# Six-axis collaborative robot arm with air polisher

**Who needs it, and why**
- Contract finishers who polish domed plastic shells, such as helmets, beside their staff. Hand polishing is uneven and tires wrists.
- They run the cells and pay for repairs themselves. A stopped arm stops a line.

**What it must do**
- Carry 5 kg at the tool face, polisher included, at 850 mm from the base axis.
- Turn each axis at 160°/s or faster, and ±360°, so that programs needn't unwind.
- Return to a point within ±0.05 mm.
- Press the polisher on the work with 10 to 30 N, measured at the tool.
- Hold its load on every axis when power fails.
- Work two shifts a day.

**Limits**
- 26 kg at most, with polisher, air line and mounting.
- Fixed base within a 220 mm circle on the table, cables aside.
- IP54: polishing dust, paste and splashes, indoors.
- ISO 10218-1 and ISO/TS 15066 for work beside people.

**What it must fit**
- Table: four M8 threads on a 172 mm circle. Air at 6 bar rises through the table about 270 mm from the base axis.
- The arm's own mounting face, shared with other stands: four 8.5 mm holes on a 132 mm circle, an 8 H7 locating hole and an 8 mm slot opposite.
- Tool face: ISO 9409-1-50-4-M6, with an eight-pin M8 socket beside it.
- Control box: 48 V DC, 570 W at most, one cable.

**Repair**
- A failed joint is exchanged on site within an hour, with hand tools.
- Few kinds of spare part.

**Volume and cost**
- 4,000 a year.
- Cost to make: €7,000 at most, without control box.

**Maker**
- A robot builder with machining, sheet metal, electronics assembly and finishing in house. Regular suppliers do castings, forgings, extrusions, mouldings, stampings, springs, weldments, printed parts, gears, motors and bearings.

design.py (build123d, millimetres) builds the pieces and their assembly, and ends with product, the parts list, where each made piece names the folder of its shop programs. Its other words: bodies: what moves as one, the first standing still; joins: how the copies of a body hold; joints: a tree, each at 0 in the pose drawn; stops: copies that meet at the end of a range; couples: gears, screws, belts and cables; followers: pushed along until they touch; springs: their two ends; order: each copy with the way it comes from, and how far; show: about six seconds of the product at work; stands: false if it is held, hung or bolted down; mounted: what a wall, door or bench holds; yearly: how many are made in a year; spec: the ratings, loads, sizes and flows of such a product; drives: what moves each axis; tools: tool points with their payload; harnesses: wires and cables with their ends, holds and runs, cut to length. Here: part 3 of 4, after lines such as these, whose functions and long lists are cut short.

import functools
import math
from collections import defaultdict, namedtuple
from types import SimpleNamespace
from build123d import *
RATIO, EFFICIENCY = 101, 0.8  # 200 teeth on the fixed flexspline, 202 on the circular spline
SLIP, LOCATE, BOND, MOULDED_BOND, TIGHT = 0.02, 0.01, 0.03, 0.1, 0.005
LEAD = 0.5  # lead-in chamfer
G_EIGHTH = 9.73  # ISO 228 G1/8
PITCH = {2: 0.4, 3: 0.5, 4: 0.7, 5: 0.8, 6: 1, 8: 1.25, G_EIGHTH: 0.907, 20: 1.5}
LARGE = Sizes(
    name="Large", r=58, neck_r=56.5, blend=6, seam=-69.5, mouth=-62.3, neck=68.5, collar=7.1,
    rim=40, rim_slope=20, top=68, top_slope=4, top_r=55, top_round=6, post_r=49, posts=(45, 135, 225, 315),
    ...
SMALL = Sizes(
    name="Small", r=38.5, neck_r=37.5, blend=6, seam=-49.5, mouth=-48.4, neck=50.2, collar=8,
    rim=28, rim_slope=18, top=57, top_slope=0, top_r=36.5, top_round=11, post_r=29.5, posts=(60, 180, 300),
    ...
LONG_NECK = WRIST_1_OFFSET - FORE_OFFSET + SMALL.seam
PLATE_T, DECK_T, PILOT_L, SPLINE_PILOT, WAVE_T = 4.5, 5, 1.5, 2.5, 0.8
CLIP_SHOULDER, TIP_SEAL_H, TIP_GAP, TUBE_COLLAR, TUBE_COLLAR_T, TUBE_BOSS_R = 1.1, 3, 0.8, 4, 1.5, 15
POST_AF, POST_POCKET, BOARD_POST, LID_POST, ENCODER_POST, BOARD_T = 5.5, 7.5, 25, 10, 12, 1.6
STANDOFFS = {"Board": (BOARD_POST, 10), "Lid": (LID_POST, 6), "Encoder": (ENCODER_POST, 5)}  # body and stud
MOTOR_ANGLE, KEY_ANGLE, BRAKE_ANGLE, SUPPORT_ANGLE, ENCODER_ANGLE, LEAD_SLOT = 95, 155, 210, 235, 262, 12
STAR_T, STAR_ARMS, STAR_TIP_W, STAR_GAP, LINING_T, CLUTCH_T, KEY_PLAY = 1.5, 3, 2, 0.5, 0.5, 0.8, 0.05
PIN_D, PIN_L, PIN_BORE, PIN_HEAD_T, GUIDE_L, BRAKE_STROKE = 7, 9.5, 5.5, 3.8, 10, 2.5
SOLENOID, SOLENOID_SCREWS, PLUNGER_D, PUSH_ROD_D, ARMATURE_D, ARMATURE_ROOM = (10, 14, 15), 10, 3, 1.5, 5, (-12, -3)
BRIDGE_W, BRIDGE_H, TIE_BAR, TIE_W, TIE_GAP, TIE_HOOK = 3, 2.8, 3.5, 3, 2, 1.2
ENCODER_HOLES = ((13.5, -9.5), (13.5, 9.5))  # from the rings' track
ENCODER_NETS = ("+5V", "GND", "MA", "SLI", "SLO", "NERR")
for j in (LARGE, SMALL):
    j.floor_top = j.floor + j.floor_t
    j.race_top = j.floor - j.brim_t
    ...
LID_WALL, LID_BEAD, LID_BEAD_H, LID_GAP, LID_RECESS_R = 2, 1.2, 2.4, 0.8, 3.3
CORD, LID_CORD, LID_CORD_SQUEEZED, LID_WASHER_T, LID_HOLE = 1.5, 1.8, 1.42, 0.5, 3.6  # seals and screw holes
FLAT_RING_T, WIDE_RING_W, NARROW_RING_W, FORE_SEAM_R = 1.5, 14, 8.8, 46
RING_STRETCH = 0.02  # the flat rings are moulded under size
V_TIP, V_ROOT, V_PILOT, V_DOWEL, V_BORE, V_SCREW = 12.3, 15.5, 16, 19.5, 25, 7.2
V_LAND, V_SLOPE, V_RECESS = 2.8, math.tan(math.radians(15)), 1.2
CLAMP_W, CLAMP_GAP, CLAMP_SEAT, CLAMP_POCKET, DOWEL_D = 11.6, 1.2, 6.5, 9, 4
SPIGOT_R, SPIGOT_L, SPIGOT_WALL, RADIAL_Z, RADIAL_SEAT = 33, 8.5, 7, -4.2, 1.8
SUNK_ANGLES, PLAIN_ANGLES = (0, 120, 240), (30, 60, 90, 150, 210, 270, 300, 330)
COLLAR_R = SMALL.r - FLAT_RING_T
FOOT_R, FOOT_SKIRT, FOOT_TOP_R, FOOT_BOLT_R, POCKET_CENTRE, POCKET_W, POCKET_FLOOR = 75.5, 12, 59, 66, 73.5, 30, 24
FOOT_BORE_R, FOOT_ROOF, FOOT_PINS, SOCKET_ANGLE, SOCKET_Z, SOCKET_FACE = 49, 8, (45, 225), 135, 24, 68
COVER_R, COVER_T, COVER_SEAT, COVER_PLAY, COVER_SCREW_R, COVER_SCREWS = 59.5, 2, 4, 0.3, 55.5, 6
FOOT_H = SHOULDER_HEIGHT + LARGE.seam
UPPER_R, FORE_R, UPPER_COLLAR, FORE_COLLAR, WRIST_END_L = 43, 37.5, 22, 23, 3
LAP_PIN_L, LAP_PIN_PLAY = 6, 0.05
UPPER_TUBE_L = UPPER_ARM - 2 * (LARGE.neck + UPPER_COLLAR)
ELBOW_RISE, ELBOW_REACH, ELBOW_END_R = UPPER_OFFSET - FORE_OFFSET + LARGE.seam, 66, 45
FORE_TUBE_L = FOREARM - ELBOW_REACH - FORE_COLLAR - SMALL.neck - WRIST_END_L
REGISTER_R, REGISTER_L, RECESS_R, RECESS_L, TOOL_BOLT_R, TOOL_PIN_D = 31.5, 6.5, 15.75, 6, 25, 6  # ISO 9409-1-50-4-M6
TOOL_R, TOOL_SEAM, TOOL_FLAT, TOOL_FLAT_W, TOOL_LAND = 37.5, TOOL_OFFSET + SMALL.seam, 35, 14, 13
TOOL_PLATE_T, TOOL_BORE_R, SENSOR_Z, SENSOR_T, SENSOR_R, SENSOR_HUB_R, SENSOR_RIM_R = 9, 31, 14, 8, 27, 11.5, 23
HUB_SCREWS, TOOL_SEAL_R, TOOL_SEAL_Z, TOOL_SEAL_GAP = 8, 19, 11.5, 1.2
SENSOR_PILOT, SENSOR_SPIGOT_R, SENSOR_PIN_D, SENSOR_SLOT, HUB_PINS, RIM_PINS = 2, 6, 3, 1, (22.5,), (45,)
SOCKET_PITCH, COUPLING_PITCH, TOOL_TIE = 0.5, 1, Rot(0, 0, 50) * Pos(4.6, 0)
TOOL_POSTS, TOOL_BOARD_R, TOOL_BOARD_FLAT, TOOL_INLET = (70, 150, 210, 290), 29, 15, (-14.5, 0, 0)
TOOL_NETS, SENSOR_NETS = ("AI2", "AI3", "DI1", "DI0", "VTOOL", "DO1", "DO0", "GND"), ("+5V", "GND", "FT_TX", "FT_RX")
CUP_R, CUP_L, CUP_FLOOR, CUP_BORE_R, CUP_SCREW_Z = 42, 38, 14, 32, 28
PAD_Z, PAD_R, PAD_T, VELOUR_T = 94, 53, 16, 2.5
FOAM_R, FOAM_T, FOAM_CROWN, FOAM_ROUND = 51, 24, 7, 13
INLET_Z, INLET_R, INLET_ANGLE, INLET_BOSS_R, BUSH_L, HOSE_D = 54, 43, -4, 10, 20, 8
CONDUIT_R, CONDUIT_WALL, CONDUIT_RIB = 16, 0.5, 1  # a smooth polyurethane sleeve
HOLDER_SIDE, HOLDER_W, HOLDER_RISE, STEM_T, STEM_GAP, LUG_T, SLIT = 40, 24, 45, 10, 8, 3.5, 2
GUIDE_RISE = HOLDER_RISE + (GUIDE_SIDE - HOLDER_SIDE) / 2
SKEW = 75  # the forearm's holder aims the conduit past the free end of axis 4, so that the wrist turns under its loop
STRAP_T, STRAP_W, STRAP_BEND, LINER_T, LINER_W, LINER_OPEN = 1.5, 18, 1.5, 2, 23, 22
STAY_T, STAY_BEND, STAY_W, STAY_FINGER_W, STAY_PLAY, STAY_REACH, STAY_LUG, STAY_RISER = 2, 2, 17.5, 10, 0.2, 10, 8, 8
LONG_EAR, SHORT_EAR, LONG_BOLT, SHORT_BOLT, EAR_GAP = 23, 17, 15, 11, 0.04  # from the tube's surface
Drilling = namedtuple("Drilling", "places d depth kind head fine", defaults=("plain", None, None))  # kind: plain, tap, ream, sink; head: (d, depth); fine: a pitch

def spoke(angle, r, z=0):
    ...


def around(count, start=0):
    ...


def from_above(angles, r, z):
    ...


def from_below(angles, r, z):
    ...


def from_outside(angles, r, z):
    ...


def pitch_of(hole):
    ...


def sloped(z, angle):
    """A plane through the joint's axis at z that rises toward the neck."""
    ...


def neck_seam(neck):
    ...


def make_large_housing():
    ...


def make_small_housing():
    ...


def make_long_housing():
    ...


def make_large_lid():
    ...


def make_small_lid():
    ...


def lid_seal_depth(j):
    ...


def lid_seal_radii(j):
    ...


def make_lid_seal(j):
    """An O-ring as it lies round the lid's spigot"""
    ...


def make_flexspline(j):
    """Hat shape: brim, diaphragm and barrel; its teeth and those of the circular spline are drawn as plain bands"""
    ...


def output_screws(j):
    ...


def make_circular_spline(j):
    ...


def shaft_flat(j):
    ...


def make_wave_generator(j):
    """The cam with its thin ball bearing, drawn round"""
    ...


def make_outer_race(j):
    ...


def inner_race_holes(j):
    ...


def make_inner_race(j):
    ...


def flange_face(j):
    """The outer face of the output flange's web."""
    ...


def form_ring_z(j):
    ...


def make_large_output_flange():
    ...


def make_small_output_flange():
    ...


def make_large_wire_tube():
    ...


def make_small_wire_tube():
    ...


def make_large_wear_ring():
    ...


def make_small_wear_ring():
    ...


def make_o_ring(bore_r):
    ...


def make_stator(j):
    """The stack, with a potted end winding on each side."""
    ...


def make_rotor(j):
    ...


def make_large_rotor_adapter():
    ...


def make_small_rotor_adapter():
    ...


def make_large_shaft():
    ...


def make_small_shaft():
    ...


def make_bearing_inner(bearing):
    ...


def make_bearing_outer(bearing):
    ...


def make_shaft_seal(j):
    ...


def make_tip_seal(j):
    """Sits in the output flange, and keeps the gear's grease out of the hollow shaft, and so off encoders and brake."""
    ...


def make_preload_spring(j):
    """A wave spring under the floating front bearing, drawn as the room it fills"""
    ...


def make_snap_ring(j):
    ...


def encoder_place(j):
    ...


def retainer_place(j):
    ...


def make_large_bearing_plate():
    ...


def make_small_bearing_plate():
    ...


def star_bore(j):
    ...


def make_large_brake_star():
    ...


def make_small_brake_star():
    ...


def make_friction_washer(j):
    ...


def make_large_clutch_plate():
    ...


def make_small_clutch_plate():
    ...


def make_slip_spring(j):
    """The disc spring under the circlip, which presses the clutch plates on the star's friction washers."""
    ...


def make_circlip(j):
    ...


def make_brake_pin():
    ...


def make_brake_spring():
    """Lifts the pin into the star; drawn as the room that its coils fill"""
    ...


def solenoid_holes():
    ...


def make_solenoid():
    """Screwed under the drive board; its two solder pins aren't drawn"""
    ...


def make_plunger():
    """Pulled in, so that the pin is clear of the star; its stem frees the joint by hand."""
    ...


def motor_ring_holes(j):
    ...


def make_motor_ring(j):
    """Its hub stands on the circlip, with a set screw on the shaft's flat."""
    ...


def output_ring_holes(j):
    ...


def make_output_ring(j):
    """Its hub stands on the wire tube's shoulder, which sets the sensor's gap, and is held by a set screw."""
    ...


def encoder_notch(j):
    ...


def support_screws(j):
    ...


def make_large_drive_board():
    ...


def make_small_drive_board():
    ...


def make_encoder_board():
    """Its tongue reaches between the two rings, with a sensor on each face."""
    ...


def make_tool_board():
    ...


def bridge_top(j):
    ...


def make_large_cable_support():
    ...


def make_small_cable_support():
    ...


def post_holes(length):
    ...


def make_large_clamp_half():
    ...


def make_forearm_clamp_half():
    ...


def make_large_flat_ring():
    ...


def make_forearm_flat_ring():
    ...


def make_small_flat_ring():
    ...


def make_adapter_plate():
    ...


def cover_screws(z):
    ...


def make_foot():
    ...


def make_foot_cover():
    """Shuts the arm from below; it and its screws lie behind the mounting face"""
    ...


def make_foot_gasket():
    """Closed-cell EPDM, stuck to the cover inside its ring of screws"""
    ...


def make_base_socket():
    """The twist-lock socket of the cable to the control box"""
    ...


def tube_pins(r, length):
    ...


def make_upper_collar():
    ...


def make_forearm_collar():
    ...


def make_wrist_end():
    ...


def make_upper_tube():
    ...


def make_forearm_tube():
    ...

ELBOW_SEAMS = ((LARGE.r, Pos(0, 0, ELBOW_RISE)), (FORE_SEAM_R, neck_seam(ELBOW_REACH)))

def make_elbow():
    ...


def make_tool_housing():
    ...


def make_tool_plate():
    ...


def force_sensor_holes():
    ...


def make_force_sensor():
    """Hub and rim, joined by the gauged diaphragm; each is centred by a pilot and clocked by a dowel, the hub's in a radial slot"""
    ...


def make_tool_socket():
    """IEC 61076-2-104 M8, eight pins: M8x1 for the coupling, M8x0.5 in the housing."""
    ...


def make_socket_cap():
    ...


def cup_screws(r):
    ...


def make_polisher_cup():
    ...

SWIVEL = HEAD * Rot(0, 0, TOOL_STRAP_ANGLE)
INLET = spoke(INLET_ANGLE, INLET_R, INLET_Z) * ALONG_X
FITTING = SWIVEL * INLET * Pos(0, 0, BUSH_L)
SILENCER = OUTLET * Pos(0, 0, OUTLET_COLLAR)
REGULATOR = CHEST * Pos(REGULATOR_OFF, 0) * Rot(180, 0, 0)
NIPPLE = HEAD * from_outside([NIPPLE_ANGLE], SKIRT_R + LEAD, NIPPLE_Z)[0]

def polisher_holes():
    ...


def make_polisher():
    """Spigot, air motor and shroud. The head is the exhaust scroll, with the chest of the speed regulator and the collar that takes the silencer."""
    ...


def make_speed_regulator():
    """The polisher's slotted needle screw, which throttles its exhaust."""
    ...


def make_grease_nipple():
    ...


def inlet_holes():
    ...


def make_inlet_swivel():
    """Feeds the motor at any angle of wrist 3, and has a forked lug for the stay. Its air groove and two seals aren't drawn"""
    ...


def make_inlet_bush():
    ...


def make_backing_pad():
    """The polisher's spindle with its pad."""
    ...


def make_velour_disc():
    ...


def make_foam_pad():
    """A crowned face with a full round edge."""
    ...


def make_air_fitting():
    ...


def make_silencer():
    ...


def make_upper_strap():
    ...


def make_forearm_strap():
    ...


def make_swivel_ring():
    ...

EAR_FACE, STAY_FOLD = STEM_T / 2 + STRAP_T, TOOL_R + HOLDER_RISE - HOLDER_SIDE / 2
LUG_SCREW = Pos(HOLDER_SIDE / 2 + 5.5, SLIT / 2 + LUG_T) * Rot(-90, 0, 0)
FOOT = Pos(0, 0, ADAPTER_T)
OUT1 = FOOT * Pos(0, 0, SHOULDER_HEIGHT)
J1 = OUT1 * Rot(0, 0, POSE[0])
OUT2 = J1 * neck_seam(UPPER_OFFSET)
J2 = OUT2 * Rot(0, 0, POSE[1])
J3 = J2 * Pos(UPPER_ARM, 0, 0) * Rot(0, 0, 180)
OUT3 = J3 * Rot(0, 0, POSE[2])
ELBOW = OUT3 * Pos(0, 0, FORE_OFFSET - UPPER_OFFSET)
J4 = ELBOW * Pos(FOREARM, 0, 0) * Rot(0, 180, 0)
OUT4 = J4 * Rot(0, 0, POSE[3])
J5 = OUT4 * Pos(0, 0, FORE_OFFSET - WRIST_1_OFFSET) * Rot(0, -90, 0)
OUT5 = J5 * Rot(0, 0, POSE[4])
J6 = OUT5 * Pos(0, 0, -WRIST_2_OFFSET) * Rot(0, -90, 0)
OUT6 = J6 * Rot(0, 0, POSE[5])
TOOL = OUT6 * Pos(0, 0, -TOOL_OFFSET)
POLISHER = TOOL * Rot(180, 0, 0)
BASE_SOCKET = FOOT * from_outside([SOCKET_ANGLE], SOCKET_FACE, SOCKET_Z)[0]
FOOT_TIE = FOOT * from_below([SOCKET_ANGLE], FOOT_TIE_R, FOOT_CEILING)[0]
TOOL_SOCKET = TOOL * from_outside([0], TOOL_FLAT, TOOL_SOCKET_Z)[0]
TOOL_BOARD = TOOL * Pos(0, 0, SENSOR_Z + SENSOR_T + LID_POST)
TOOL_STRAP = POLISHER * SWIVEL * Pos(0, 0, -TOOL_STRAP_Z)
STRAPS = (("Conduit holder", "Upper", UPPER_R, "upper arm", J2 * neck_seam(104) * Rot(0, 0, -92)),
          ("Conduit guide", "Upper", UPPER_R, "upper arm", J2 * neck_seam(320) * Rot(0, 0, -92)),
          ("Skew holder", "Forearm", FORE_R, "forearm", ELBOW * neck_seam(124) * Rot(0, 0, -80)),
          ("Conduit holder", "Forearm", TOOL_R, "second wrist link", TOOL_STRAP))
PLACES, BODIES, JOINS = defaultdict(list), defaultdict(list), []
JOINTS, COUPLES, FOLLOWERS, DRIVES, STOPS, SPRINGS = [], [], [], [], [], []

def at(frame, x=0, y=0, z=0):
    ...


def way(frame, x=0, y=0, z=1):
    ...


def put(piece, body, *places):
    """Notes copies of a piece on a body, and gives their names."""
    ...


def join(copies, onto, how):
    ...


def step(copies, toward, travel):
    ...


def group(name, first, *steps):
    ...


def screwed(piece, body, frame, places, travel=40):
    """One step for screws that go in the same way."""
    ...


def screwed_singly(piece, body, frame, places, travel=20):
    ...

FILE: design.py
def joint_module(name, j, shell, frame, out, carrier, driven, housing_moves=False):
    """One joint, built on the bench: its housing belongs to the link carrier, its output to the link driven."""
    spin, clutch, push, catch = (f"{name} {body}" for body in ("rotor", "brake star", "brake", "brake pin"))
    up, down, far = way(frame), way(frame, z=-1), 2.5 * j.r
    keyed = frame * Rot(0, 0, KEY_ANGLE)  # a key reaches the set screws over the low side of the rim

    def on(body, piece, z=0, base=frame):
        return put(f"{j.name} {piece}", body, (keyed if body == spin else base) * Pos(0, 0, z))

    case, seal, stator = put(shell, carrier, frame), on(carrier, "shaft seal", j.seal_z), on(carrier, "stator")
    spindle, adapter, rotor, cam = (on(spin, p) for p in ("rotor shaft", "rotor adapter", "rotor", "wave generator"))
    front, rear = (on(spin, "bearing inner ring", z) + on(carrier, "bearing outer ring", z) for z in (j.front_z, j.rear_z))
    plate, hat = on(carrier, "bearing plate"), on(carrier, "flexspline")
    races = on(carrier, "crossed roller outer ring") + on(driven, "crossed roller inner ring", 0, out)
    spline, flange, tube = (on(driven, p, 0, out) for p in ("circular spline", "output flange", "wire tube"))
    star, slip = on(clutch, "brake star", j.star_z, frame * Rot(0, 0, BRAKE_ANGLE + 180 / STAR_ARMS)), on(spin, "slip spring", j.disc_z)
    cheeks = [on(spin, "clutch plate", z) for z in (j.clutch_z, j.disc_z - CLUTCH_T)]
    linings = [on(spin, "friction washer", z) for z in (j.star_z - LINING_T, j.star_z + STAR_T)]
    brake, encoder, top = frame * spoke(BRAKE_ANGLE, j.pin_r), frame * encoder_place(j), frame * Rot(0, 0, SUPPORT_ANGLE) * Pos(0, 0, j.board_z + BOARD_T)
    board, support = on(carrier, "drive board", j.board_z), on(carrier, "cable support", 0, top)
    steady = on(driven, "tube bearing inner ring", j.steady_z, out) + on(carrier, "tube bearing outer ring", j.steady_z)
    coil, plunger = put("Brake solenoid", carrier, brake * Pos(0, 0, j.board_z)), put("Brake plunger", push, brake * Pos(0, 0, j.board_z))
    pin, spring = put("Brake pin", catch, brake * Pos(0, 0, j.deck)), put("Brake spring", carrier, brake * Pos(0, 0, j.deck - GUIDE_L))
    reader, tie_post = put("Encoder board", carrier, encoder * Pos(0, 0, ENCODER_POST)), put("Encoder standoff", carrier, frame * Pos(j.tie_r, 0, j.deck))
    tip_seal = put(f"{j.name} tip seal", driven, out * Pos(0, 0, j.nose_z) * Rot(180, 0, 0))
    join(seal, case, "press")
    join(tip_seal, flange, "press")
    join([front[0], rear[0], *cam], spindle, "press")
    for bonded, onto in ((stator, case), (rotor, adapter), (adapter, spindle), (tube, flange), (steady[1:], support)):
        join(bonded, onto, "glue")

    links = (driven, carrier) if housing_moves else (carrier, driven)
    # The joints have no stops, and turn 360 each way; limits in the controller keep the links apart
    JOINTS.extend([{"name": name, "type": "hinge", "on": links[0], "moves": links[1], "at": at(frame, z=j.race_top - j.race_w / 2), "axis": up, "range": [-360, 360]},
                   {"name": spin, "type": "hinge", "on": carrier, "moves": spin, "at": at(frame), "axis": down if housing_moves else up},
                   {"name": clutch, "type": "hinge", "on": spin, "moves": clutch, "at": at(frame, z=j.star_z), "axis": up, "holds_by": linings[1] + star},
                   *[{"name": body, "type": "slide", "on": carrier, "moves": body, "at": at(brake, z=z), "axis": up, "range": [0, BRAKE_STROKE]}
                     for body, z in ((push, j.board_z - SOLENOID[2] / 2), (catch, j.deck - PIN_L / 2))]])
    COUPLES.append({"follows": spin, "drive": name, "ratio": RATIO, "between": cam + (hat if housing_moves else spline), "unit": True})
    FOLLOWERS.append({"joint": catch, "between": pin + plunger, "toward": 1})
    DRIVES.extend([{"joint": name, "by": stator + rotor, "rated": j.rated, "peak": j.peak, "speed": 180, "brake": True},
                   {"joint": push, "by": coil + plunger, "rated": 1.2, "peak": 2.5, "speed": 150}])
    STOPS.extend({"joint": push, "at": end, "between": plunger + coil} for end in (0, BRAKE_STROKE))
    SPRINGS.append({"copy": spring[0], "from": [carrier, at(brake, z=j.deck - GUIDE_L)], "to": [catch, at(brake, z=j.deck - PIN_HEAD_T)]})

    def set_screw(body, holes, tip_r):
        return screwed("Set screw M2x2.5", body, keyed, from_outside([0], tip_r + 2.5, holes[0].places[0].position.Z), j.r)

    steps = [
        group(spin, spindle, step(adapter, up, far), step(rotor, up, far), step(front, down, far)),
        group(f"{name} plate", plate, step(rear, down, 20), step(on(carrier, "snap ring", j.rear_z - j.snap_t), down, 20)),
        group(f"{name} output", flange, step(tip_seal, up, 20), step(tube, down, far), step(on(driven, "form ring", form_ring_z(j), out), up, far)),
        group(f"{name} support", support, step(steady, down, 10)),
        group(f"{name} board", board, step([f"@{name} support"], up, 10),
              screwed("Tapping screw 2.2x6.5", carrier, top, [p * Pos(0, 0, -BOARD_T) * Rot(180, 0, 0) for p in support_screws(j)]),
              step(coil + plunger, down, 20), screwed("Screw M2x5", carrier, brake, from_above((90, 270), SOLENOID_SCREWS / 2, j.board_z + BOARD_T))),
        group(f"{name} joint", case, step(seal, up, far), step(on(carrier, "preload spring", j.wave_z), up, far), step(stator, up, far),
              step([f"@{spin}"], up, far), step([f"@{name} plate"], up, far),
              screwed("Board standoff", carrier, frame, from_above(j.posts, j.post_r, j.post_z), far),
              step(hat, down, far), step(races, down, far),
              screwed(f"Screw M{j.screw}x{j.outer_l}", carrier, frame, from_below(around(j.screws), j.outer_r, j.race_top - j.race_w), far),
              step(spline, down, far), step(cam, down, far), step(on(spin, "circlip", j.cam_z - j.clip_t), down, far),
              step([f"@{name} output"], down, far),
              screwed(f"Screw M{j.screw}x{j.inner_l}", driven, out, from_below(output_screws(j), j.inner_r, j.inner_seat)),
              step(on(driven, "wear ring", 0, out), down, 20), step(spring, up, far), step(pin, up, far),
              screwed("Button screw M3x5", carrier, frame, [retainer_place(j)], far),
              *[step(layer, up, far) for layer in (cheeks[0], linings[0], star, linings[1], cheeks[1], slip, on(spin, "circlip", j.clip_z))],
              step(on(spin, "motor encoder ring"), up, far), set_screw(spin, motor_ring_holes(j), shaft_flat(j)),
              screwed("Encoder standoff", carrier, encoder, [Pos(*p) for p in ENCODER_HOLES], far), step(reader, up, far),
              screwed("Button screw M3x6", carrier, encoder, [Pos(*p, ENCODER_POST + BOARD_T) for p in ENCODER_HOLES]),
              step(on(driven, "output encoder ring", 0, keyed), up, far), set_screw(driven, output_ring_holes(j), j.steady.bore_r - LOCATE),
              step(tie_post, up, far), step([f"@{name} board"], up, far),
              screwed("Lid standoff", carrier, frame, from_above(j.posts, j.post_r, j.board_z + BOARD_T)))]
    gland = frame * sloped(j.rim - lid_seal_depth(j), j.rim_slope).location
    closing = [group(f"{name} lid", on(carrier, "lid"), step(on(carrier, "lid seal", 0, gland), down, 10)), step([f"@{name} lid"], up, 60),
               screwed("Lid washer", carrier, frame, from_above(j.posts, j.post_r, j.lid_seat + LID_WALL)),
               screwed("Button screw M3x6", carrier, frame, from_above(j.posts, j.post_r, j.lid_seat + LID_WALL + LID_WASHER_T))]
    return SimpleNamespace(name=name, j=j, frame=frame, top=top, steps=steps, closing=closing, whole=[f"@{name} joint"],
                           case=case, flange=flange, board=board[0], reader=reader[0], stator=stator[0], support=support[0], tie_post=tie_post[0])


def dowelled(seam, r, body, spigot):
    dowel = put("Dowel 4x10", body, seam * Pos(r - V_DOWEL, 0, V_RECESS - 6.5))
    join(dowel, spigot, "press")
    return step(dowel, way(seam), 15)


def bonded_tube(name, body, frame, r, length, tube, ends):
    """Both end fittings are glued into the tube up to their shoulders, and pinned at once."""
    pins = put("Dowel 4x6", body, *[frame * place for place in tube_pins(r - 0.1 - LAP_PIN_L, length)])
    join(ends, tube, "glue")
    for pin, end in zip(pins, ends):
        join([pin], [end], "press")
    return group(name, tube, step(ends[:1], way(frame, z=-1), 30), step(ends[1:], way(frame), 30), step(pins, way(frame, 1, 0, 0), 10))


def stretched_on(ring, body, place):
    """A flat ring isn't opened: it waits, stretched, on the housing, and is pushed over the closed seam"""
    return {"put": put(ring, body, place), "in_place": "opened"}


def clamped(seam, r, body, rims):
    """Two clamp halves, screwed at 4 N m, draw the rims together, and the flat ring covers them."""
    size, sides = "Large" if r == LARGE.r else "Forearm", [seam * Rot(0, 0, a) for a in (0, 180)]
    halves = put(f"{size} clamp half", body, *sides)
    for rim in rims:
        join(halves, rim, "clamp")
    return [*[step([half], way(side, 0, 1, 0), r) for half, side in zip(halves, sides)],
            *[screwed("Screw M5x16", body, side, [Pos(r - V_SCREW, CLAMP_SEAT) * Rot(-90, 0, 0)]) for side in sides],
            stretched_on(f"{size} flat ring", body, seam)]


def wrist_seam(seam, body):
    """The countersunk screws go first and draw the spigot home."""
    return [*screwed_singly("Countersunk screw M3x10", body, seam, from_outside(SUNK_ANGLES, COLLAR_R - 0.19, RADIAL_Z)),
            *screwed_singly("Button screw M3x8", body, seam, from_outside(PLAIN_ANGLES, COLLAR_R - RADIAL_SEAT, RADIAL_Z)),
            stretched_on("Small flat ring", body, seam * Pos(0, 0, NARROW_RING_W / 2 - SMALL.collar + 0.1))]


def conduit_holder(piece, size, r, body, frame):
    """A strap and its holder or guide: on a rubber liner, or with the stay on the swivel ring."""
    swivel, guide, steps = frame is TOOL_STRAP, piece == "Conduit guide", []
    halves = put(f"{size} strap", body, frame, frame * Rot(180, 0, 0))
    closing = [step(halves[:1], way(frame, 0, 1, 0), 50), step(halves[1:], way(frame, 0, -1, 0), 50)]
    if swivel:
        ring, stay = put("Swivel ring", body, TOOL), put("Stay", body, frame)
        join(stay, [copy for copy in BODIES[body] if copy.startswith("Small flat ring")], "clamp")
        steps += [step(ring, way(frame), 35), *closing, step(stay, way(frame), 55)]
    else:
        steps += [{"put": put(f"{size} liner", body, frame), "in_place": "wound"}, *closing]
    collar = frame * Pos(r + (GUIDE_RISE if guide else HOLDER_RISE), 0, 0) * Rot(SKEW * (piece == "Skew holder"), 0, 0)
    steps.append(step(put(piece, body, collar), way(frame, 1, 0, 0), 30))
    short_ear, lug = EAR_GAP / 2 + STRAP_T, SLIT / 2 + LUG_T
    bolts = [("Screw M5x25" if swivel else "Screw M5x20", "Lock nut M5", frame, r + LONG_BOLT, EAR_FACE, EAR_FACE + STAY_T * swivel),
             ("Screw M5x10", "Lock nut M5", frame, -r - SHORT_BOLT, short_ear, short_ear),
             *([] if guide else [("Screw M4x16", "Lock nut M4", collar, LUG_SCREW.position.X, lug, lug)])]
    for screw, nut, base, x, head_side, nut_side in bolts:
        steps += [screwed(screw, body, base, [Pos(x, head_side) * Rot(-90, 0, 0)], 27), screwed(nut, body, base, [Pos(x, -nut_side) * Rot(90, 0, 0)], 12)]
    return steps


ground, foot = put("Adapter plate", "base", Location()), put("Foot", "base", FOOT)
MODULES = base, shoulder, elbow, wrist_1, wrist_2, wrist_3 = (
    joint_module("base", LARGE, "Large housing", J1, OUT1, "shoulder block", "base", True),
    joint_module("shoulder", LARGE, "Large housing", J2, OUT2, "upper arm", "shoulder block", True),
    joint_module("elbow", LARGE, "Large housing", J3, OUT3, "upper arm", "forearm"),
    joint_module("wrist 1", SMALL, "Small housing", J4, OUT4, "forearm", "first wrist link"),
    joint_module("wrist 2", SMALL, "Long housing", J5, OUT5, "first wrist link", "second wrist link"),
    joint_module("wrist 3", SMALL, "Small housing", J6, OUT6, "second wrist link", "tool flange"))
foot_tie_post = put("Board standoff", "base", FOOT_TIE)
tool_tie_post = put("Lid standoff", "tool flange", TOOL_BOARD * TOOL_TIE * Pos(0, 0, BOARD_T))


def foot_to_elbow():
    pins = put("Dowel 8x16", "base", *[FOOT * p for p in from_above(FOOT_PINS, FOOT_BOLT_R, -9)])
    seams = FOOT * Pos(0, 0, FOOT_H), *(frame * neck_seam(LARGE.neck) for frame in (J1, J2, J3))
    tube_start = seams[2] * Pos(0, 0, UPPER_COLLAR)
    tube, collars = put("Upper tube", "upper arm", tube_start), put("Upper collar", "upper arm", *seams[2:])
    cover, gasket = put("Foot cover", "base", FOOT * Pos(0, 0, COVER_SEAT - COVER_T)), put("Foot gasket", "base", FOOT * Pos(0, 0, COVER_SEAT))
    join(pins, ground, "press")
    join(gasket, cover, "glue")
    return [group("foot cover", cover, step(gasket, way(FOOT), 10)),
            group("foot", foot, step(foot_tie_post, way(FOOT_TIE), FOOT_H), step(put("Base socket", "base", BASE_SOCKET), way(BASE_SOCKET), 25),
                  step(["@foot cover"], way(FOOT, z=-1), 20), screwed("Button screw M3x8", "base", FOOT, cover_screws(COVER_SEAT - COVER_T))),
            {"put": ground}, step(pins, way(FOOT), 20), step(["@foot"], way(FOOT), 20),
            screwed("Screw M8x35", "base", FOOT, from_above(around(4), FOOT_BOLT_R, POCKET_FLOOR), 80),
            dowelled(seams[0], LARGE.r, "base", foot), step(base.whole, way(seams[0]), 20),
            *clamped(seams[0], LARGE.r, "base", (foot, base.flange)),
            dowelled(seams[1], LARGE.r, "shoulder block", base.case), step(shoulder.whole, way(seams[1]), 20),
            *clamped(seams[1], LARGE.r, "shoulder block", (base.case, shoulder.flange)),
            bonded_tube("upper tube", "upper arm", tube_start, UPPER_R, UPPER_TUBE_L, tube, collars),
            dowelled(seams[2], LARGE.r, "upper arm", shoulder.case), step(["@upper tube"], way(seams[2]), 20),
            *clamped(seams[2], LARGE.r, "upper arm", (shoulder.case, collars[:1])),
            group("dowelled elbow joint", elbow.whole, dowelled(seams[3], LARGE.r, "upper arm", elbow.case)), step(["@dowelled elbow joint"], way(seams[2]), 20),
            *clamped(seams[3], LARGE.r, "upper arm", (elbow.case, collars[1:]))]


def forearm_and_wrist():
    seams = *(ELBOW * seam for r, seam in ELBOW_SEAMS), J4 * neck_seam(SMALL.neck)
    bend, collar, end = put("Elbow counterpart", "forearm", ELBOW), put("Forearm collar", "forearm", seams[1]), put("Wrist end", "forearm", seams[2])
    tube_start = seams[1] * Pos(0, 0, FORE_COLLAR)
    tube = put("Forearm tube", "forearm", tube_start)
    return [group("counterpart", bend, *[dowelled(ELBOW * seam, r, "forearm", bend) for r, seam in ELBOW_SEAMS]),
            step(["@counterpart"], way(seams[0], z=-1), 20), *clamped(seams[0], LARGE.r, "forearm", (bend, elbow.flange)),
            bonded_tube("forearm tube", "forearm", tube_start, FORE_R, FORE_TUBE_L, tube, collar + end),
            step(["@forearm tube"], way(seams[1]), 20), *clamped(seams[1], FORE_SEAM_R, "forearm", (bend, collar)),
            step(wrist_1.whole, way(seams[1]), 20), *wrist_seam(seams[2], "forearm"),
            step(wrist_2.whole, way(J4, z=-1), 20), *wrist_seam(J5 * neck_seam(LONG_NECK), "first wrist link"),
            step(wrist_3.whole, way(J5, z=-1), 20), *wrist_seam(J6 * neck_seam(SMALL.neck), "second wrist link")]


def tool_flange():
    body, up, top = "tool flange", way(TOOL), SENSOR_Z + SENSOR_T
    plate, case = put("Tool plate", body, TOOL), put("Tool housing", body, TOOL)
    hub_pins, rim_pin = (put("Dowel 3x8", body, *[TOOL * p for p in from_above(angles, r, SENSOR_Z - 4)])
                         for angles, r in ((HUB_PINS, SENSOR_HUB_R), (RIM_PINS, SENSOR_RIM_R)))
    join(hub_pins, plate, "press")
    join(rim_pin, case, "press")
    return [group("tool plate", plate, step(hub_pins, up, 10), step(put("Tool seal", body, TOOL * Pos(0, 0, TOOL_SEAL_Z)), up, 10)),
            group("tool board", put("Tool board", body, TOOL_BOARD), step(tool_tie_post, up, 10),
                  screwed("Lock nut M3", body, TOOL_BOARD, [TOOL_TIE * Rot(180, 0, 0)], 10)),
            group("tool flange", case, step(rim_pin, up, 50), step(put("Force sensor", body, TOOL * Pos(0, 0, SENSOR_Z)), up, 50),
                  screwed("Screw M3x12", body, TOOL, from_above(around(4), SENSOR_RIM_R, top)),
                  step(["@tool plate"], way(POLISHER), 20),
                  screwed("Screw M3x12", body, TOOL, from_above(around(HUB_SCREWS), SENSOR_HUB_R, top)),
                  screwed("Lid standoff", body, TOOL, from_above(TOOL_POSTS, SENSOR_RIM_R, top)),
                  *[step(put(piece, body, TOOL_SOCKET), way(TOOL_SOCKET), 20) for piece in ("Tool socket", "Socket cap")], step(["@tool board"], up, 30),
                  screwed("Button screw M3x6", body, TOOL_BOARD, from_above(TOOL_POSTS, SENSOR_RIM_R, BOARD_T))),
            step(["@tool flange"], way(POLISHER), 20), *wrist_seam(TOOL * Pos(0, 0, TOOL_SEAM), body)]

def polisher():
    body, still, out = "tool flange", "second wrist link", way(POLISHER)
    dowel, motor, pad = put("Dowel 6x12", body, TOOL * Pos(TOOL_BOLT_R, 0, -6)), put("Polisher", body, POLISHER), put("Backing pad", "pad", POLISHER)
    cup, foam = put("Polisher cup", body, POLISHER), put("Foam pad", "pad", POLISHER * Pos(0, 0, PAD_Z + PAD_T + VELOUR_T))
    velour, swivel = put("Velour disc", "pad", POLISHER * Pos(0, 0, PAD_Z + PAD_T)), put("Inlet swivel", still, POLISHER * SWIVEL)
    join(dowel, cup, "press")
    join(velour, pad, "glue")
    join(foam, velour, "glue")
    JOINTS.append({"name": "pad", "type": "hinge", "on": body, "moves": "pad", "at": at(POLISHER, z=PAD_Z - 15), "axis": out})
    DRIVES.append({"joint": "pad", "by": motor + pad, "rated": 0.8, "peak": 1.5, "speed": 15000})
    return [group("polisher cup", cup, step(dowel, way(TOOL), 15)), step(["@polisher cup"], out, 15),
            screwed("Screw M6x16", body, POLISHER, from_above(around(4, 45), TOOL_BOLT_R, CUP_FLOOR - 6.5)),
            step(motor + pad + swivel, out, 30), *screwed_singly("Countersunk screw M5x16", body, POLISHER, cup_screws(CUP_R - 0.4)),
            screwed("Inlet bush", still, POLISHER, [SWIVEL * INLET], 10), screwed("Air fitting", still, POLISHER, [FITTING], 10),
            *[screwed(piece, body, POLISHER, [place], 10) for piece, place in (("Silencer", SILENCER), ("Speed regulator", REGULATOR), ("Grease nipple", NIPPLE))],
            step(velour, out, 10), step(foam, out, 10)]


ORDER = [*[s for module in MODULES for s in module.steps], *foot_to_elbow(), *forearm_and_wrist(), *tool_flange(),
         *[s for module in MODULES for s in module.closing], *[s for strap in STRAPS for s in conduit_holder(*strap)], *polisher()]


# ================================================================ Wiring
# 48 V: from the control box through the base socket, 7 A at most without end; the box lets 12 A pass for seconds only. The socket's shell earths the arm.
#   This trunk (LINE) passes from J1 to J2 of each board, which taps it through its own fuse F1. The wrist's thinner trunk leaves the elbow's
#   board at J8, behind the 5 A fuse F2; its wires and plugs all bear that without end.
#   Braking energy goes back along the trunk to the energy absorber, which lies on the arm's side of the control box's contactors.
# Stop: the control box orders it on the bus, and then opens its contactors. Each drive board has two processors. Either one alone takes the
#   torque off and drops the brake, on that order, when the bus falls silent, when the rail leaves its window or when the two disagree.
# 12 V 1 A, 5 V 0.6 A, 3.3 V 0.15 A: made on each drive board, for gate driver and brake, for the encoders and for the processors.
# 0, 12 or 24 V 1 A for the tool socket, and apart from it 5 V and 3.3 V for the force sensor and the controller: made on the tool board.
# Each motor: the bridge of its own drive board, by its leads to J5. Each pair of encoders: the encoder link to J6.
# Each brake solenoid: Q8 and Q7 in series, by its solder pins in J7. Force sensor and tool socket: their leads to J3 and J2 of the tool board.
# All boards listen on one RS-485 pair, twisted from plug to plug. The polisher runs on air at 6 bar, which a valve at the control box lets into its hose.
# What crosses a joint is fine-stranded torsion wire, whose PTFE glides in the wire tube. Through base and shoulder, two thin wires share each solder cup.
Supply = namedtuple("Supply", "wire count amps bundle_r")
ARM_LEAD, UPPER_ARM_LEAD = Supply("AWG22 PTFE flex", 2, 7, 1.6), Supply("AWG18 silicone", 1, 7, 2.1)
FOREARM_LEAD, WRIST_LEAD, TOOL_LEAD = Supply("AWG20 PTFE flex", 1, 5, 1.4), Supply("AWG22 PTFE flex", 1, 3.6, 1.3), Supply("AWG24 PTFE flex", 1, 0.6, 1.2)
BUS_WIRES = ("BUS_A", "white"), ("BUS_B", "blue")
COLOURS = ("white", "brown", "green", "yellow", "grey", "pink", "blue", "red")


def plug(board, ref, **more):
    return {"board": board, "ref": ref, **more}


def cores(wires, size, amps):
    return [[net, f"a.{pin}", f"b.{pin}", f"{size} {colour}", amps] for pin, (net, colour) in enumerate(wires, 1)]


def harness(name, after, a, b, length, points, wires):
    return {"name": name, "after": after, "ends": {"a": a, "b": b}, "runs": [["a", length, *points, "b"]], "wires": wires}


def joint_leads(module):
    j, frame, name, large = module.j, module.frame, module.name.capitalize(), module.j is LARGE
    motor, reader, top = frame * Rot(0, 0, MOTOR_ANGLE), frame * Rot(0, 0, ENCODER_ANGLE), j.board_z + BOARD_T
    winding = {"on": module.stator, "by": "lead", "at": at(motor, j.lead_r, 0, j.stack_top + j.coil_l), "out": way(frame),
               "row": way(motor, 0, -1 if large else 1, 0), "pitch": 2.5}
    return [harness(f"{name} motor leads", module.whole[0], winding, plug(module.board, "J5", fitted_in_place=True), 50 if large else 45,
                    [at(motor, j.board_r - 3.5, 0, top - 4)], cores(zip("UVW", ("yellow", "green", "blue")), "AWG16 silicone" if large else "AWG22 silicone", j.amps)),
            harness(f"{name} encoder link", module.whole[0], plug(module.reader, "J1"), plug(module.board, "J6"), 26, [at(reader, encoder_notch(j), 0, top + 10)],
                    cores(zip(ENCODER_NETS, COLOURS), "AWG30 PTFE", 0.12))]


# One end of a lead between two boards: its 48 V net, its supply and bus plugs, the lengths of their tails,
# the post that it is tied to where these fork, the face of that post (x outward), and the way on
LeadEnd = namedtuple("LeadEnd", "rail supply bus tails post face points")


def tied(lead, post, face):
    return {"tie": post, "at": at(face, lead.bundle_r), "along": way(face)}


def by_tube(module, rail="LINE", ref="J1", **more):
    j, frame = module.j, module.frame
    face = module.top * Pos(TIE_GAP, 0, bridge_top(j) + TIE_W / 2) * Rot(0, 0, 180)
    return LeadEnd(rail, plug(module.board, ref, **more), plug(module.board, "J3", **more), j.tube_tails,
                   module.support, face, [at(frame), at(frame, z=flange_face(j) + 4)])


def by_neck(module):
    j, frame = module.j, module.frame
    return LeadEnd("LINE", plug(module.board, "J2"), plug(module.board, "J4"), j.neck_tails,
                   module.tie_post, frame * Pos(j.tie_r + POST_AF / 2, 0, j.deck + 8), [at(frame, j.r - 7, 0, 12), at(frame, j.r + 4, 0, 1)])


def lead_wires(lead, rails, bus_end="d", bus_pin=1):
    bus = [[net, f"c.{k + 1}", f"{bus_end}.{k + bus_pin}", f"AWG26 PTFE flex {colour}", 0.05] for k, (net, colour) in enumerate(BUS_WIRES)]
    return cores((("GND", "black"), (">".join(dict.fromkeys(rails)), "red")), lead.wire, lead.amps / lead.count) * lead.count + bus


def tails(end, supply, bus, fork):
    return [[supply, end.tails[0], fork], {"via": [bus, end.tails[1], fork], "cover": "twisted"}]


def arm_lead(name, after, lead, length, start, end, *between, on_bench=False):
    """From one board to the next, twisted as a star quad without a jacket: the bus pair lies crosswise to the supply, so that it picks nothing up from it.
    on_bench: it is tied into the next joint before that one's board goes in."""
    later = {"after": after}
    return {"name": f"{name} lead", "after": end.post if on_bench else after, "wires": lead_wires(lead, (start.rail, end.rail)),
            "ends": {"a": start.supply | later, "b": end.supply | later, "c": start.bus | later, "d": end.bus | later},
            "holds": {"x": tied(lead, start.post, start.face) | later, "y": tied(lead, end.post, end.face)},
            "runs": [*tails(start, "a", "c", "x"), {"via": ["x", length, *start.points, *between, *end.points[::-1], "y"], "cover": "twisted"}, *tails(end, "b", "d", "y")]}


def end_lead(name, after, lead, length, start, socket, way_on, **holds):
    """The same quad from a board to one socket."""
    return {"name": f"{name} lead", "after": after, "wires": lead_wires(lead, [start.rail], "b", 3),
            "ends": {"a": start.supply, "b": socket, "c": start.bus},
            "holds": {"x": {**tied(lead, start.post, start.face), "after": start.supply.get("after", after)}, **holds},
            "runs": [*tails(start, "a", "c", "x"), {"via": ["x", length, *start.points, *way_on, "b"], "cover": "twisted"}]}


def base_lead():
    socket = {"on": "Base socket-1", "by": "lead", "at": at(BASE_SOCKET, z=-10), "out": way(BASE_SOCKET, z=-1), "row": way(BASE_SOCKET, 0, 1, 0), "pitch": 3}
    post = tied(ARM_LEAD, foot_tie_post[0], FOOT_TIE * Pos(-POST_AF / 2, 0, BOARD_POST - 5) * Rot(0, 0, 180))
    return end_lead("Base", "Base socket-1", ARM_LEAD, 200, by_tube(base, after="@base joint"), socket, ["y", 52, at(BASE_SOCKET, z=-30)], y=post)


def tool_leads():
    board = "Tool board-1"
    socket = {"on": "Tool socket-1", "by": "lead", "at": at(TOOL_SOCKET, z=-5), "out": way(TOOL_SOCKET, z=-1), "row": way(TOOL, 0, 1, 0), "pitch": 0.9}
    sensor = {"on": "Force sensor-1", "by": "lead", "at": at(TOOL, 22, -10.5, SENSOR_Z + SENSOR_T), "out": way(TOOL), "row": way(TOOL, 0, 1, 0), "pitch": 1.25}
    post = tied(TOOL_LEAD, tool_tie_post[0], TOOL_BOARD * TOOL_TIE * Pos(-POST_AF / 2, 0, BOARD_T + 8) * Rot(0, 0, 180))
    return [end_lead("Tool", "@tool board", TOOL_LEAD, 112, by_tube(wrist_3, after="@tool flange"), plug(board, "J1"), ["y", 12.5], y=post),
            harness("Tool socket leads", "@tool board", socket, plug(board, "J2", fitted_in_place=True), 21, [], cores(zip(TOOL_NETS, COLOURS), "AWG28 PTFE", 0.6)),
            harness("Force sensor leads", "@tool board", sensor, plug(board, "J3"), 19, [], cores(zip(SENSOR_NETS, COLOURS), "AWG28 PTFE", 0.1))]


# The conduit's free lengths, and where the fitter leads it: from the table to the first holder, and then as seen from the holder before each loop.
# The loops bow out sideways, and hold the slack for the whole range of the joints under them. The first one rises through the table
BASE_LOOP = 1110, ((220, 150, 0), (285, 150, 115), (415, 120, 145), (500, 25, 95), (465, -90, 40), (345, -150, 45), (225, -150, 115), (130, -130, 210))
ELBOW_LOOP = 1050, ((0, 0, 190), (0, 0, 240), (30, 5, 315), (90, 30, 395), (145, 100, 440), (150, 200, 455), (85, 270, 435), (-15, 265, 410), (-100, 210, 415))
WRIST_LOOP = 990, ((10, 0, 125), (35, 20, 245), (60, 65, 355), (65, 155, 440), (15, 260, 455), (-70, 315, 390), (-145, 280, 300))
HOSE_LOOP = 240, ((0, 15, 45), (5, 45, 65), (30, 55, 70), (50, 30, 72), (35, 0, 72))


def air_line():
    """The air hose in its conduit. It is gripped behind the shoulder, on the forearm and on the swivel ring, and slides through the guide before the elbow."""
    grips = ("Conduit holder", 1), ("Skew holder", 1), ("Conduit holder", 2)
    collars = [PLACES[piece][copy - 1] for piece, copy in grips]
    over_elbow, round_wrist, to_tool = ([length, *[at(collar, *p) for p in points]] for collar, (length, points) in zip(collars, (ELBOW_LOOP, WRIST_LOOP, HOSE_LOOP)))
    fitting, (supply, *slack) = POLISHER * FITTING, map(list, BASE_LOOP[1])
    return {"name": "Air line",
            "ends": {"a": {"by": "open", "at": supply, "out": [0, 0, 1]},
                     "b": {"on": "Air fitting-1", "by": "fitting", "at": at(fitting, z=23), "out": way(fitting)}},
            "holds": {f"h{k}": {"by": f"{piece}-{copy}", "at": at(collar), "along": way(collar)} for k, ((piece, copy), collar) in enumerate(zip(grips, collars), 1)},
            "runs": [{"via": ["a", BASE_LOOP[0], *slack, "h1", *over_elbow, "h2", *round_wrist, "h3"], "cover": f"sleeve {2 * (CONDUIT_R - CONDUIT_WALL):g}"},
                     ["h3", *to_tool, "b"]],
            "cables": [{"kind": f"PU hose {HOSE_D}x{HOSE_D - 2} black", "d": HOSE_D, "from": "a", "to": "b"}]}


HARNESSES = [
    *[lead for module in MODULES for lead in joint_leads(module)],
    base_lead(),
    arm_lead("Shoulder", "@shoulder joint", ARM_LEAD, 178, by_neck(base), by_tube(shoulder)),
    arm_lead("Upper arm", "@dowelled elbow joint", UPPER_ARM_LEAD, 395, by_neck(shoulder), by_neck(elbow)),
    arm_lead("Forearm", "@wrist 1 joint", FOREARM_LEAD, 555, by_tube(elbow, "WRIST", "J8"), by_neck(wrist_1),
             at(ELBOW, 16, 0, 16), at(ELBOW, ELBOW_REACH), on_bench=True),
    arm_lead("First wrist", "@wrist 2 joint", WRIST_LEAD, 180, by_tube(wrist_1), by_neck(wrist_2), at(J5, 56, 0, -14), on_bench=True),
    arm_lead("Second wrist", "@wrist 3 joint", WRIST_LEAD, 140, by_tube(wrist_2), by_neck(wrist_3), on_bench=True),
    *tool_leads(), air_line()]


# ================================================================ Pieces
GREY, BLUE, BRIGHT = "#72716f paint", "#a5c6dc plastic", "aluminium"
WROUGHT, DIE_CAST, CHILL_CAST = "aluminium 6061-T6", "aluminium A380", "aluminium A356"


def made(material, finish, *names, **more):
    return {name: {"folder": name.lower().replace(" ", "_"), "material": material, "finish": finish, **more} for name in names}


def bought(what, finish, grams, **more):
    return {"bought": what, "finish": finish, "grams": grams, **more}


def tapped(drillings):
    return [{"male": False, "d": h.d, "pitch": pitch_of(h), "from": at(p), "to": at(p, z=-h.depth)} for h in drillings if h.kind == "tap" for p in h.places]


def stud(d, top, length, pitch=None):
    return [{"male": True, "d": d, "pitch": pitch or PITCH[d], "from": [0, 0, top], "to": [0, 0, top - length]}]


def joint_pieces(j, size, watts, grams):
    gear = f"strain wave reducer, high-torque hat component set size {size}, {RATIO}:1, bore {2 * j.nose_r:g} H6"
    motor = f"frameless servo motor {2 * j.stator_r:g}x{j.stack_l}, 48 V {watts} W, {j.torque_constant} Nm/A"
    races = f"crossed roller bearing {2 * j.teeth_r + 2}x{2 * j.gear_r}x{j.race_top - j.spline_top:g}, sealed"
    steady = f"thin ball bearing {j.steady.number}-2RS, {2 * j.steady.bore_r:g}x{2 * j.steady.r:g}x{j.steady.w}"
    units = {"flexspline": (gear, "steel"), "circular spline": (gear, "steel"), "wave generator": (gear, "steel"),
             "crossed roller outer ring": (races, "steel"), "crossed roller inner ring": (races, "steel"), "stator": (motor, "copper"), "rotor": (motor, "blackened steel"),
             "motor encoder ring": (f"magnetic nonius encoder ring {2 * j.ring_r:g}, {j.pole_pairs} pole pairs, on a hub of bore {2 * j.nose_r:g}", "blackened steel"),
             "output encoder ring": (f"magnetic nonius encoder ring {2 * j.ring_r:g}, {j.pole_pairs} pole pairs, on a hub of bore {2 * j.steady.bore_r:g}", "blackened steel"),
             "tube bearing inner ring": (steady, "steel"), "tube bearing outer ring": (steady, "steel")}
    pieces = {name: bought(*unit, mass) for (name, unit), mass in zip(units.items(), grams)}
    for name, holes in (("crossed roller inner ring", inner_race_holes), ("motor encoder ring", motor_ring_holes), ("output encoder ring", output_ring_holes)):
        pieces[name]["threads"] = tapped(holes(j))
    rubber, springy = dict(finish="black rubber", material="rubber NBR"), dict(finish="blackened steel", material="spring steel", flexible=True)
    pieces |= {"bearing inner ring": {"bought": f"BEARING {j.bearing.number}"}, "bearing outer ring": {"bought": f"BEARING {j.bearing.number}"},
               "shaft seal": {"bought": f"radial lip seal {2 * j.track_r:g}x{2 * j.seal_r:g}x{j.seal_w}", **rubber},
               "form ring": {"bought": f"O-ring {2 * (j.gear_r - CORD):g}x{CORD} NBR", **rubber},
               "lid seal": {"bought": f"O-ring {round((sum(lid_seal_radii(j)) - LID_CORD) * (1 - RING_STRETCH))}x{LID_CORD} NBR, stretched oval", **rubber},
               "tip seal": {"bought": f"radial lip seal {2 * j.tip_r:g}x{2 * (j.tip_r + TIP_SEAL_H):g}x{j.seal_w}", **rubber},
               "friction washer": bought(f"friction washer {2 * j.star_hub:g}x{star_bore(j):g}x{LINING_T}, dry organic lining, friction 0.35 on steel", "#5a4a3a plastic", round(j.star_hub / 50, 1)),
               "preload spring": {"bought": f"wave spring washer for a {2 * j.bearing.r:g} bore, free height 1.6, {j.preload} N at {WAVE_T}", **springy},
               "snap ring": {"bought": f"snap ring for bores SB {2 * j.bearing.r:g}x{j.snap_t}", **springy},
               "slip spring": {"bought": f"disc spring {2 * j.disc_r:g}x{2 * j.nose_r + 0.2:g}x{j.disc_t}, free height {j.disc_free}, to order", **springy},
               "circlip": {"bought": f"circlip DIN 471 {2 * j.nose_r:g}x{j.clip_t}", **springy}}
    return {f"{j.name} {name}": piece for name, piece in pieces.items()}


def both(*names):
    return [f"{j.name} {name}" for name in names for j in (LARGE, SMALL)]


# Screws in tapped holes and standoffs are coated with thread locker, which also seals their holes
STANDARDS = {"Screw": "ISO4762", "Button screw": "ISO7380", "Countersunk screw": "ISO10642", "Set screw": "ISO4026", "Tapping screw": "TAPPING",
             "Lock nut": "ISO10511", "Dowel": "ISO2338"}
SOLENOID_NAME, POLISHER_NAME = f"push solenoid 12 V 2 W, {BRAKE_STROKE} mm stroke, with solder pins", f"air polisher with vane motor and swivel inlet, 6 bar, 2500 rpm, pad {2 * PAD_R}"
PIECES = {
    **made(DIE_CAST, GREY, *both("housing"), "Long housing"),
    **made(CHILL_CAST, GREY, "Elbow counterpart"),
    **made(WROUGHT, BRIGHT, *both("output flange", "bearing plate", "rotor adapter", "wire tube"), "Adapter plate", "Foot", "Upper tube", "Upper collar", "Forearm tube",
           "Forearm collar", "Wrist end", "Large clamp half", "Forearm clamp half", "Tool housing", "Tool plate"),
    **made("aluminium 5052-H32", BRIGHT, "Foot cover"),
    **made("foam", "black rubber", "Foot gasket"),
    **made(WROUGHT, "#1c1c1e paint", "Polisher cup"),
    **made("alloy steel 42CrMo4", "steel", *both("rotor shaft"), "Brake pin"),
    **made("spring steel", "blackened steel", *both("brake star", "clutch plate")),
    **made("spring steel", "steel", "Brake spring"),
    **made("stainless steel 304", "stainless steel", "Upper strap", "Forearm strap"),
    **made("steel DC01", "#1c1c1e paint", "Stay"),
    **made("acetal (POM)", "black plastic", "Swivel ring"),
    **made("PC-ABS", BLUE, *both("lid")),
    **made("PTFE", "white plastic", *both("wear ring")),
    **made("PA6-GF30", "black plastic", "Conduit holder", "Skew holder", "Conduit guide", *both("cable support")),
    **made("rubber NBR", "black rubber", *both("flat ring"), "Forearm flat ring", "Upper liner", "Forearm liner"),
    **made("FR4", "green plastic", *both("drive board"), "Encoder board", "Tool board"),
    **joint_pieces(LARGE, 25, 470, (115, 175, 150, 405, 525, 495, 90, 30, 32, 1.5, 2)),
    **joint_pieces(SMALL, 14, 70, (42, 43, 28, 168, 172, 95, 19, 9, 10, 0.7, 1.1)),
    "Lid washer": bought("nylon washer ISO 7092 3.2x6x0.5", "black plastic", 0.01, material="PA6"),
    "Tool seal": bought(f"O-ring 35x{CORD} NBR", "black rubber", 0.3, material="rubber NBR"),
    "Brake solenoid": bought(SOLENOID_NAME, "zinc steel", 11, threads=tapped(solenoid_holes())),
    "Brake plunger": bought(SOLENOID_NAME, "steel", 1.5),
    "Base socket": bought("M23 twist-lock panel socket, 5 pins, 28 A, with potted leads", "nickel", 45, threads=stud(20, 0, 10)),
    "Tool socket": bought("M8 panel socket, 8 pins, with leads", "nickel", 5, threads=stud(8, 0, 5, SOCKET_PITCH) + stud(8, 10, 7, COUPLING_PITCH)),
    "Socket cap": bought("protective screw cap for an M8 socket", "nickel", 2,
                         threads=tapped([Drilling(from_below([0], 0, 4.5), 8, 5.5, "tap", fine=COUPLING_PITCH)])),
    "Force sensor": bought("six-axis force and torque sensor 50 N 10 Nm, 5 V, serial output", "aluminium", 80, threads=tapped(force_sensor_holes())),
    "Polisher": bought(POLISHER_NAME, "black plastic", 490, threads=tapped(polisher_holes())),
    "Inlet swivel": bought(POLISHER_NAME, "black plastic", 95, threads=tapped(inlet_holes())),
    "Inlet bush": bought(f"extension nipple G1/8 x {BUSH_L}, male and female", "nickel", 28, material="brass",
                         threads=stud(G_EIGHTH, 0, 6) + tapped([Drilling([Pos(0, 0, BUSH_L)], G_EIGHTH, 8, "tap")])),
    "Velour disc": bought(f"self-adhesive hook and loop disc {2 * (PAD_R - LEAD):g}", "#c9ccc6 plastic", 5, material="fabric"),
    "Backing pad": bought(POLISHER_NAME, "#14776b plastic", 110),
    "Foam pad": bought(f"self-adhesive foam polishing pad {2 * FOAM_R}x{FOAM_T}, crowned", "#4a4546 plastic", 11, material="foam"),
    "Air fitting": bought(f"push-in air fitting G1/8 for {HOSE_D} hose", "#1667e0 plastic", 11, threads=stud(G_EIGHTH, 0, 6)),
    "Speed regulator": bought("slotted throttle needle M6, self-locking, for the air polisher", "nickel", 2, material="brass", threads=stud(6, 0, 7)),
    "Grease nipple": bought("flush grease nipple DIN 3405 A M6, for the spindle's bearing", "zinc steel", 2, material="steel", threads=stud(6, 0, 6)),
    "Silencer": bought("porous exhaust silencer G1/8", "black plastic", 10, threads=stud(G_EIGHTH, 0, 6)),
    **{f"{name} standoff": bought(f"hexagon standoff M3, {length} long, male and female", "zinc steel", round(0.2 * length, 1), material="steel",
                                  threads=stud(3, 0, male) + tapped(post_holes(length))) for name, (length, male) in STANDOFFS.items()},
    **{name: {"bought": f"{STANDARDS[kind]} {size}"} for name in PLACES for kind, _, size in [name.rpartition(" ")] if kind in STANDARDS},
}

PATH = (((-14, -13, 17, 15, -16, -30), 0.6), ((-1, -23, 26, 30, -1, 0), 0.5), ((12, -11, 15, 17, 15, 30), 0.5), ((-4, -46, 53, 62, -5, 120), 0.9),
        ((-4, -51, 35, 39, -5, 60), 0.4), ((90, -51, 20, 24, -30, -90), 1), ((0, -30, 10, 10, 0, 0), 1), ((0, 0, 0, 0, 0, 0), 0.7))
SHOW = [*[{"move": {**{module.name: angle for module, angle in zip(MODULES, angles)}, "pad": 1080 * min(k, 4)}, "seconds": seconds}
          for k, (angles, seconds) in enumerate(PATH, 1)],
        {"move": {f"{module.name} brake": BRAKE_STROKE for module in MODULES}, "seconds": 0.3}]


def copies(name, piece):
    return [place * piece for place in PLACES[name]]


if __name__ == "__main__":
    assembly = Compound(children=[
        *copies("Adapter plate", make_adapter_plate()),  # Adapter plate
        *copies("Foot", make_foot()),  # Foot
        *copies("Foot cover", make_foot_cover()),  # Foot cover
        *copies("Foot gasket", make_foot_gasket()),  # Foot gasket
        *copies("Base socket", make_base_socket()),  # Base socket
        *copies("Large housing", make_large_housing()),  # Large housing
        *copies("Small housing", make_small_housing()),  # Small housing
        *copies("Long housing", make_long_housing()),  # Long housing
        *copies("Large lid", make_large_lid()),  # Large lid
        *copies("Large output flange", make_large_output_flange()),  # Large output flange
        *copies("Large wire tube", make_large_wire_tube()),  # Large wire tube
        *copies("Large wear ring", make_large_wear_ring()),  # Large wear ring
        *copies("Large rotor adapter", make_large_rotor_adapter()),  # Large rotor adapter
        *copies("Large bearing plate", make_large_bearing_plate()),  # Large bearing plate
        *copies("Large brake star", make_large_brake_star()),  # Large brake star
        *copies("Large drive board", make_large_drive_board()),  # Large drive board
        *copies("Large flat ring", make_large_flat_ring()),  # Large flat ring
        *copies("Large rotor shaft", make_large_shaft()),  # Large rotor shaft
        *copies("Large flexspline", make_flexspline(LARGE)),  # Large flexspline
        *copies("Large circular spline", make_circular_spline(LARGE)),  # Large circular spline
        *copies("Large wave generator", make_wave_generator(LARGE)),  # Large wave generator
        *copies("Large crossed roller outer ring", make_outer_race(LARGE)),  # Large crossed roller outer ring
        *copies("Large crossed roller inner ring", make_inner_race(LARGE)),  # Large crossed roller inner ring
        *copies("Large stator", make_stator(LARGE)),  # Large stator
        *copies("Large rotor", make_rotor(LARGE)),  # Large rotor
        *copies("Large bearing inner ring", make_bearing_inner(LARGE.bearing)),  # Large bearing inner ring
        *copies("Large bearing outer ring", make_bearing_outer(LARGE.bearing)),  # Large bearing outer ring
        *copies("Large shaft seal", make_shaft_seal(LARGE)),  # Large shaft seal
        *copies("Large preload spring", make_preload_spring(LARGE)),  # Large preload spring
        *copies("Large slip spring", make_slip_spring(LARGE)),  # Large slip spring
        *copies("Large circlip", make_circlip(LARGE)),  # Large circlip
        *copies("Large motor encoder ring", make_motor_ring(LARGE)),  # Large motor encoder ring
        *copies("Large output encoder ring", make_output_ring(LARGE)),  # Large output encoder ring
        *copies("Large snap ring", make_snap_ring(LARGE)),  # Large snap ring
        *copies("Large clutch plate", make_large_clutch_plate()),  # Large clutch plate
        *copies("Large friction washer", make_friction_washer(LARGE)),  # Large friction washer
        *copies("Large cable support", make_large_cable_support()),  # Large cable support
        *copies("Large tube bearing inner ring", make_bearing_inner(LARGE.steady)),  # Large tube bearing inner ring
        *copies("Large tube bearing outer ring", make_bearing_outer(LARGE.steady)),  # Large tube bearing outer ring
        *copies("Large tip seal", make_tip_seal(LARGE)),  # Large tip seal
        *copies("Large lid seal", make_lid_seal(LARGE)),  # Large lid seal
        *copies("Large form ring", make_o_ring(LARGE.gear_r - CORD + 0.1)),  # Large form ring
        *copies("Small lid", make_small_lid()),  # Small lid
        *copies("Small output flange", make_small_output_flange()),  # Small output flange
        *copies("Small wire tube", make_small_wire_tube()),  # Small wire tube
        *copies("Small wear ring", make_small_wear_ring()),  # Small wear ring
        *copies("Small rotor adapter", make_small_rotor_adapter()),  # Small rotor adapter
        *copies("Small bearing plate", make_small_bearing_plate()),  # Small bearing plate
        *copies("Small brake star", make_small_brake_star()),  # Small brake star
        *copies("Small drive board", make_small_drive_board()),  # Small drive board
        *copies("Small flat ring", make_small_flat_ring()),  # Small flat ring
        *copies("Small rotor shaft", make_small_shaft()),  # Small rotor shaft
        *copies("Small flexspline", make_flexspline(SMALL)),  # Small flexspline
        *copies("Small circular spline", make_circular_spline(SMALL)),  # Small circular spline
        *copies("Small wave generator", make_wave_generator(SMALL)),  # Small wave generator
        *copies("Small crossed roller outer ring", make_outer_race(SMALL)),  # Small crossed roller outer ring
        *copies("Small crossed roller inner ring", make_inner_race(SMALL)),  # Small crossed roller inner ring
        *copies("Small stator", make_stator(SMALL)),  # Small stator
        *copies("Small rotor", make_rotor(SMALL)),  # Small rotor
        *copies("Small bearing inner ring", make_bearing_inner(SMALL.bearing)),  # Small bearing inner ring
        *copies("Small bearing outer ring", make_bearing_outer(SMALL.bearing)),  # Small bearing outer ring
        *copies("Small shaft seal", make_shaft_seal(SMALL)),  # Small shaft seal
        *copies("Small preload spring", make_preload_spring(SMALL)),  # Small preload spring
        *copies("Small slip spring", make_slip_spring(SMALL)),  # Small slip spring
        *copies("Small circlip", make_circlip(SMALL)),  # Small circlip
        *copies("Small motor encoder ring", make_motor_ring(SMALL)),  # Small motor encoder ring
        *copies("Small output encoder ring", make_output_ring(SMALL)),  # Small output encoder ring
        *copies("Small snap ring", make_snap_ring(SMALL)),  # Small snap ring
        *copies("Small clutch plate", make_small_clutch_plate()),  # Small clutch plate
        *copies("Small friction washer", make_friction_washer(SMALL)),  # Small friction washer
        *copies("Small cable support", make_small_cable_support()),  # Small cable support
        *copies("Small tube bearing inner ring", make_bearing_inner(SMALL.steady)),  # Small tube bearing inner ring
        *copies("Small tube bearing outer ring", make_bearing_outer(SMALL.steady)),  # Small tube bearing outer ring
        *copies("Small tip seal", make_tip_seal(SMALL)),  # Small tip seal
        *copies("Small lid seal", make_lid_seal(SMALL)),  # Small lid seal
        *copies("Small form ring", make_o_ring(SMALL.gear_r - CORD + 0.1)),  # Small form ring
        *copies("Brake pin", make_brake_pin()),  # Brake pin
        *copies("Brake spring", make_brake_spring()),  # Brake spring
        *copies("Brake solenoid", make_solenoid()),  # Brake solenoid
        *copies("Brake plunger", make_plunger()),  # Brake plunger
        *copies("Encoder board", make_encoder_board()),  # Encoder board
        *copies("Large clamp half", make_large_clamp_half()),  # Large clamp half
        *copies("Forearm clamp half", make_forearm_clamp_half()),  # Forearm clamp half
        *copies("Forearm flat ring", make_forearm_flat_ring()),  # Forearm flat ring
        *copies("Upper tube", make_upper_tube()),  # Upper tube
        *copies("Upper collar", make_upper_collar()),  # Upper collar
        *copies("Elbow counterpart", make_elbow()),  # Elbow counterpart
        *copies("Forearm collar", make_forearm_collar()),  # Forearm collar
        *copies("Forearm tube", make_forearm_tube()),  # Forearm tube
        *copies("Wrist end", make_wrist_end()),  # Wrist end
        *copies("Tool housing", make_tool_housing()),  # Tool housing
        *copies("Tool plate", make_tool_plate()),  # Tool plate
        *copies("Tool seal", make_o_ring(TOOL_SEAL_R - (TOOL_SEAL_GAP + CORD) / 2)),  # Tool seal
        *copies("Force sensor", make_force_sensor()),  # Force sensor
        *copies("Tool board", make_tool_board()),  # Tool board
        *copies("Tool socket", make_tool_socket()),  # Tool socket
        *copies("Socket cap", make_socket_cap()),  # Socket cap
        *copies("Polisher cup", make_polisher_cup()),  # Polisher cup
        *copies("Polisher", make_polisher()),  # Polisher
        *copies("Backing pad", make_backing_pad()),  # Backing pad
        *copies("Inlet swivel", make_inlet_swivel()),  # Inlet swivel
        *copies("Inlet bush", make_inlet_bush()),  # Inlet bush
        *copies("Velour disc", make_velour_disc()),  # Velour disc
        *copies("Foam pad", make_foam_pad()),  # Foam pad
        *copies("Air fitting", make_air_fitting()),  # Air fitting
        *copies("Silencer", make_silencer()),  # Silencer
        *copies("Speed regulator", make_speed_regulator()),  # Speed regulator
        *copies("Grease nipple", make_grease_nipple()),  # Grease nipple
        *copies("Upper strap", make_upper_strap()),  # Upper strap
        *copies("Forearm strap", make_forearm_strap()),  # Forearm strap
        *copies("Swivel ring", make_swivel_ring()),  # Swivel ring
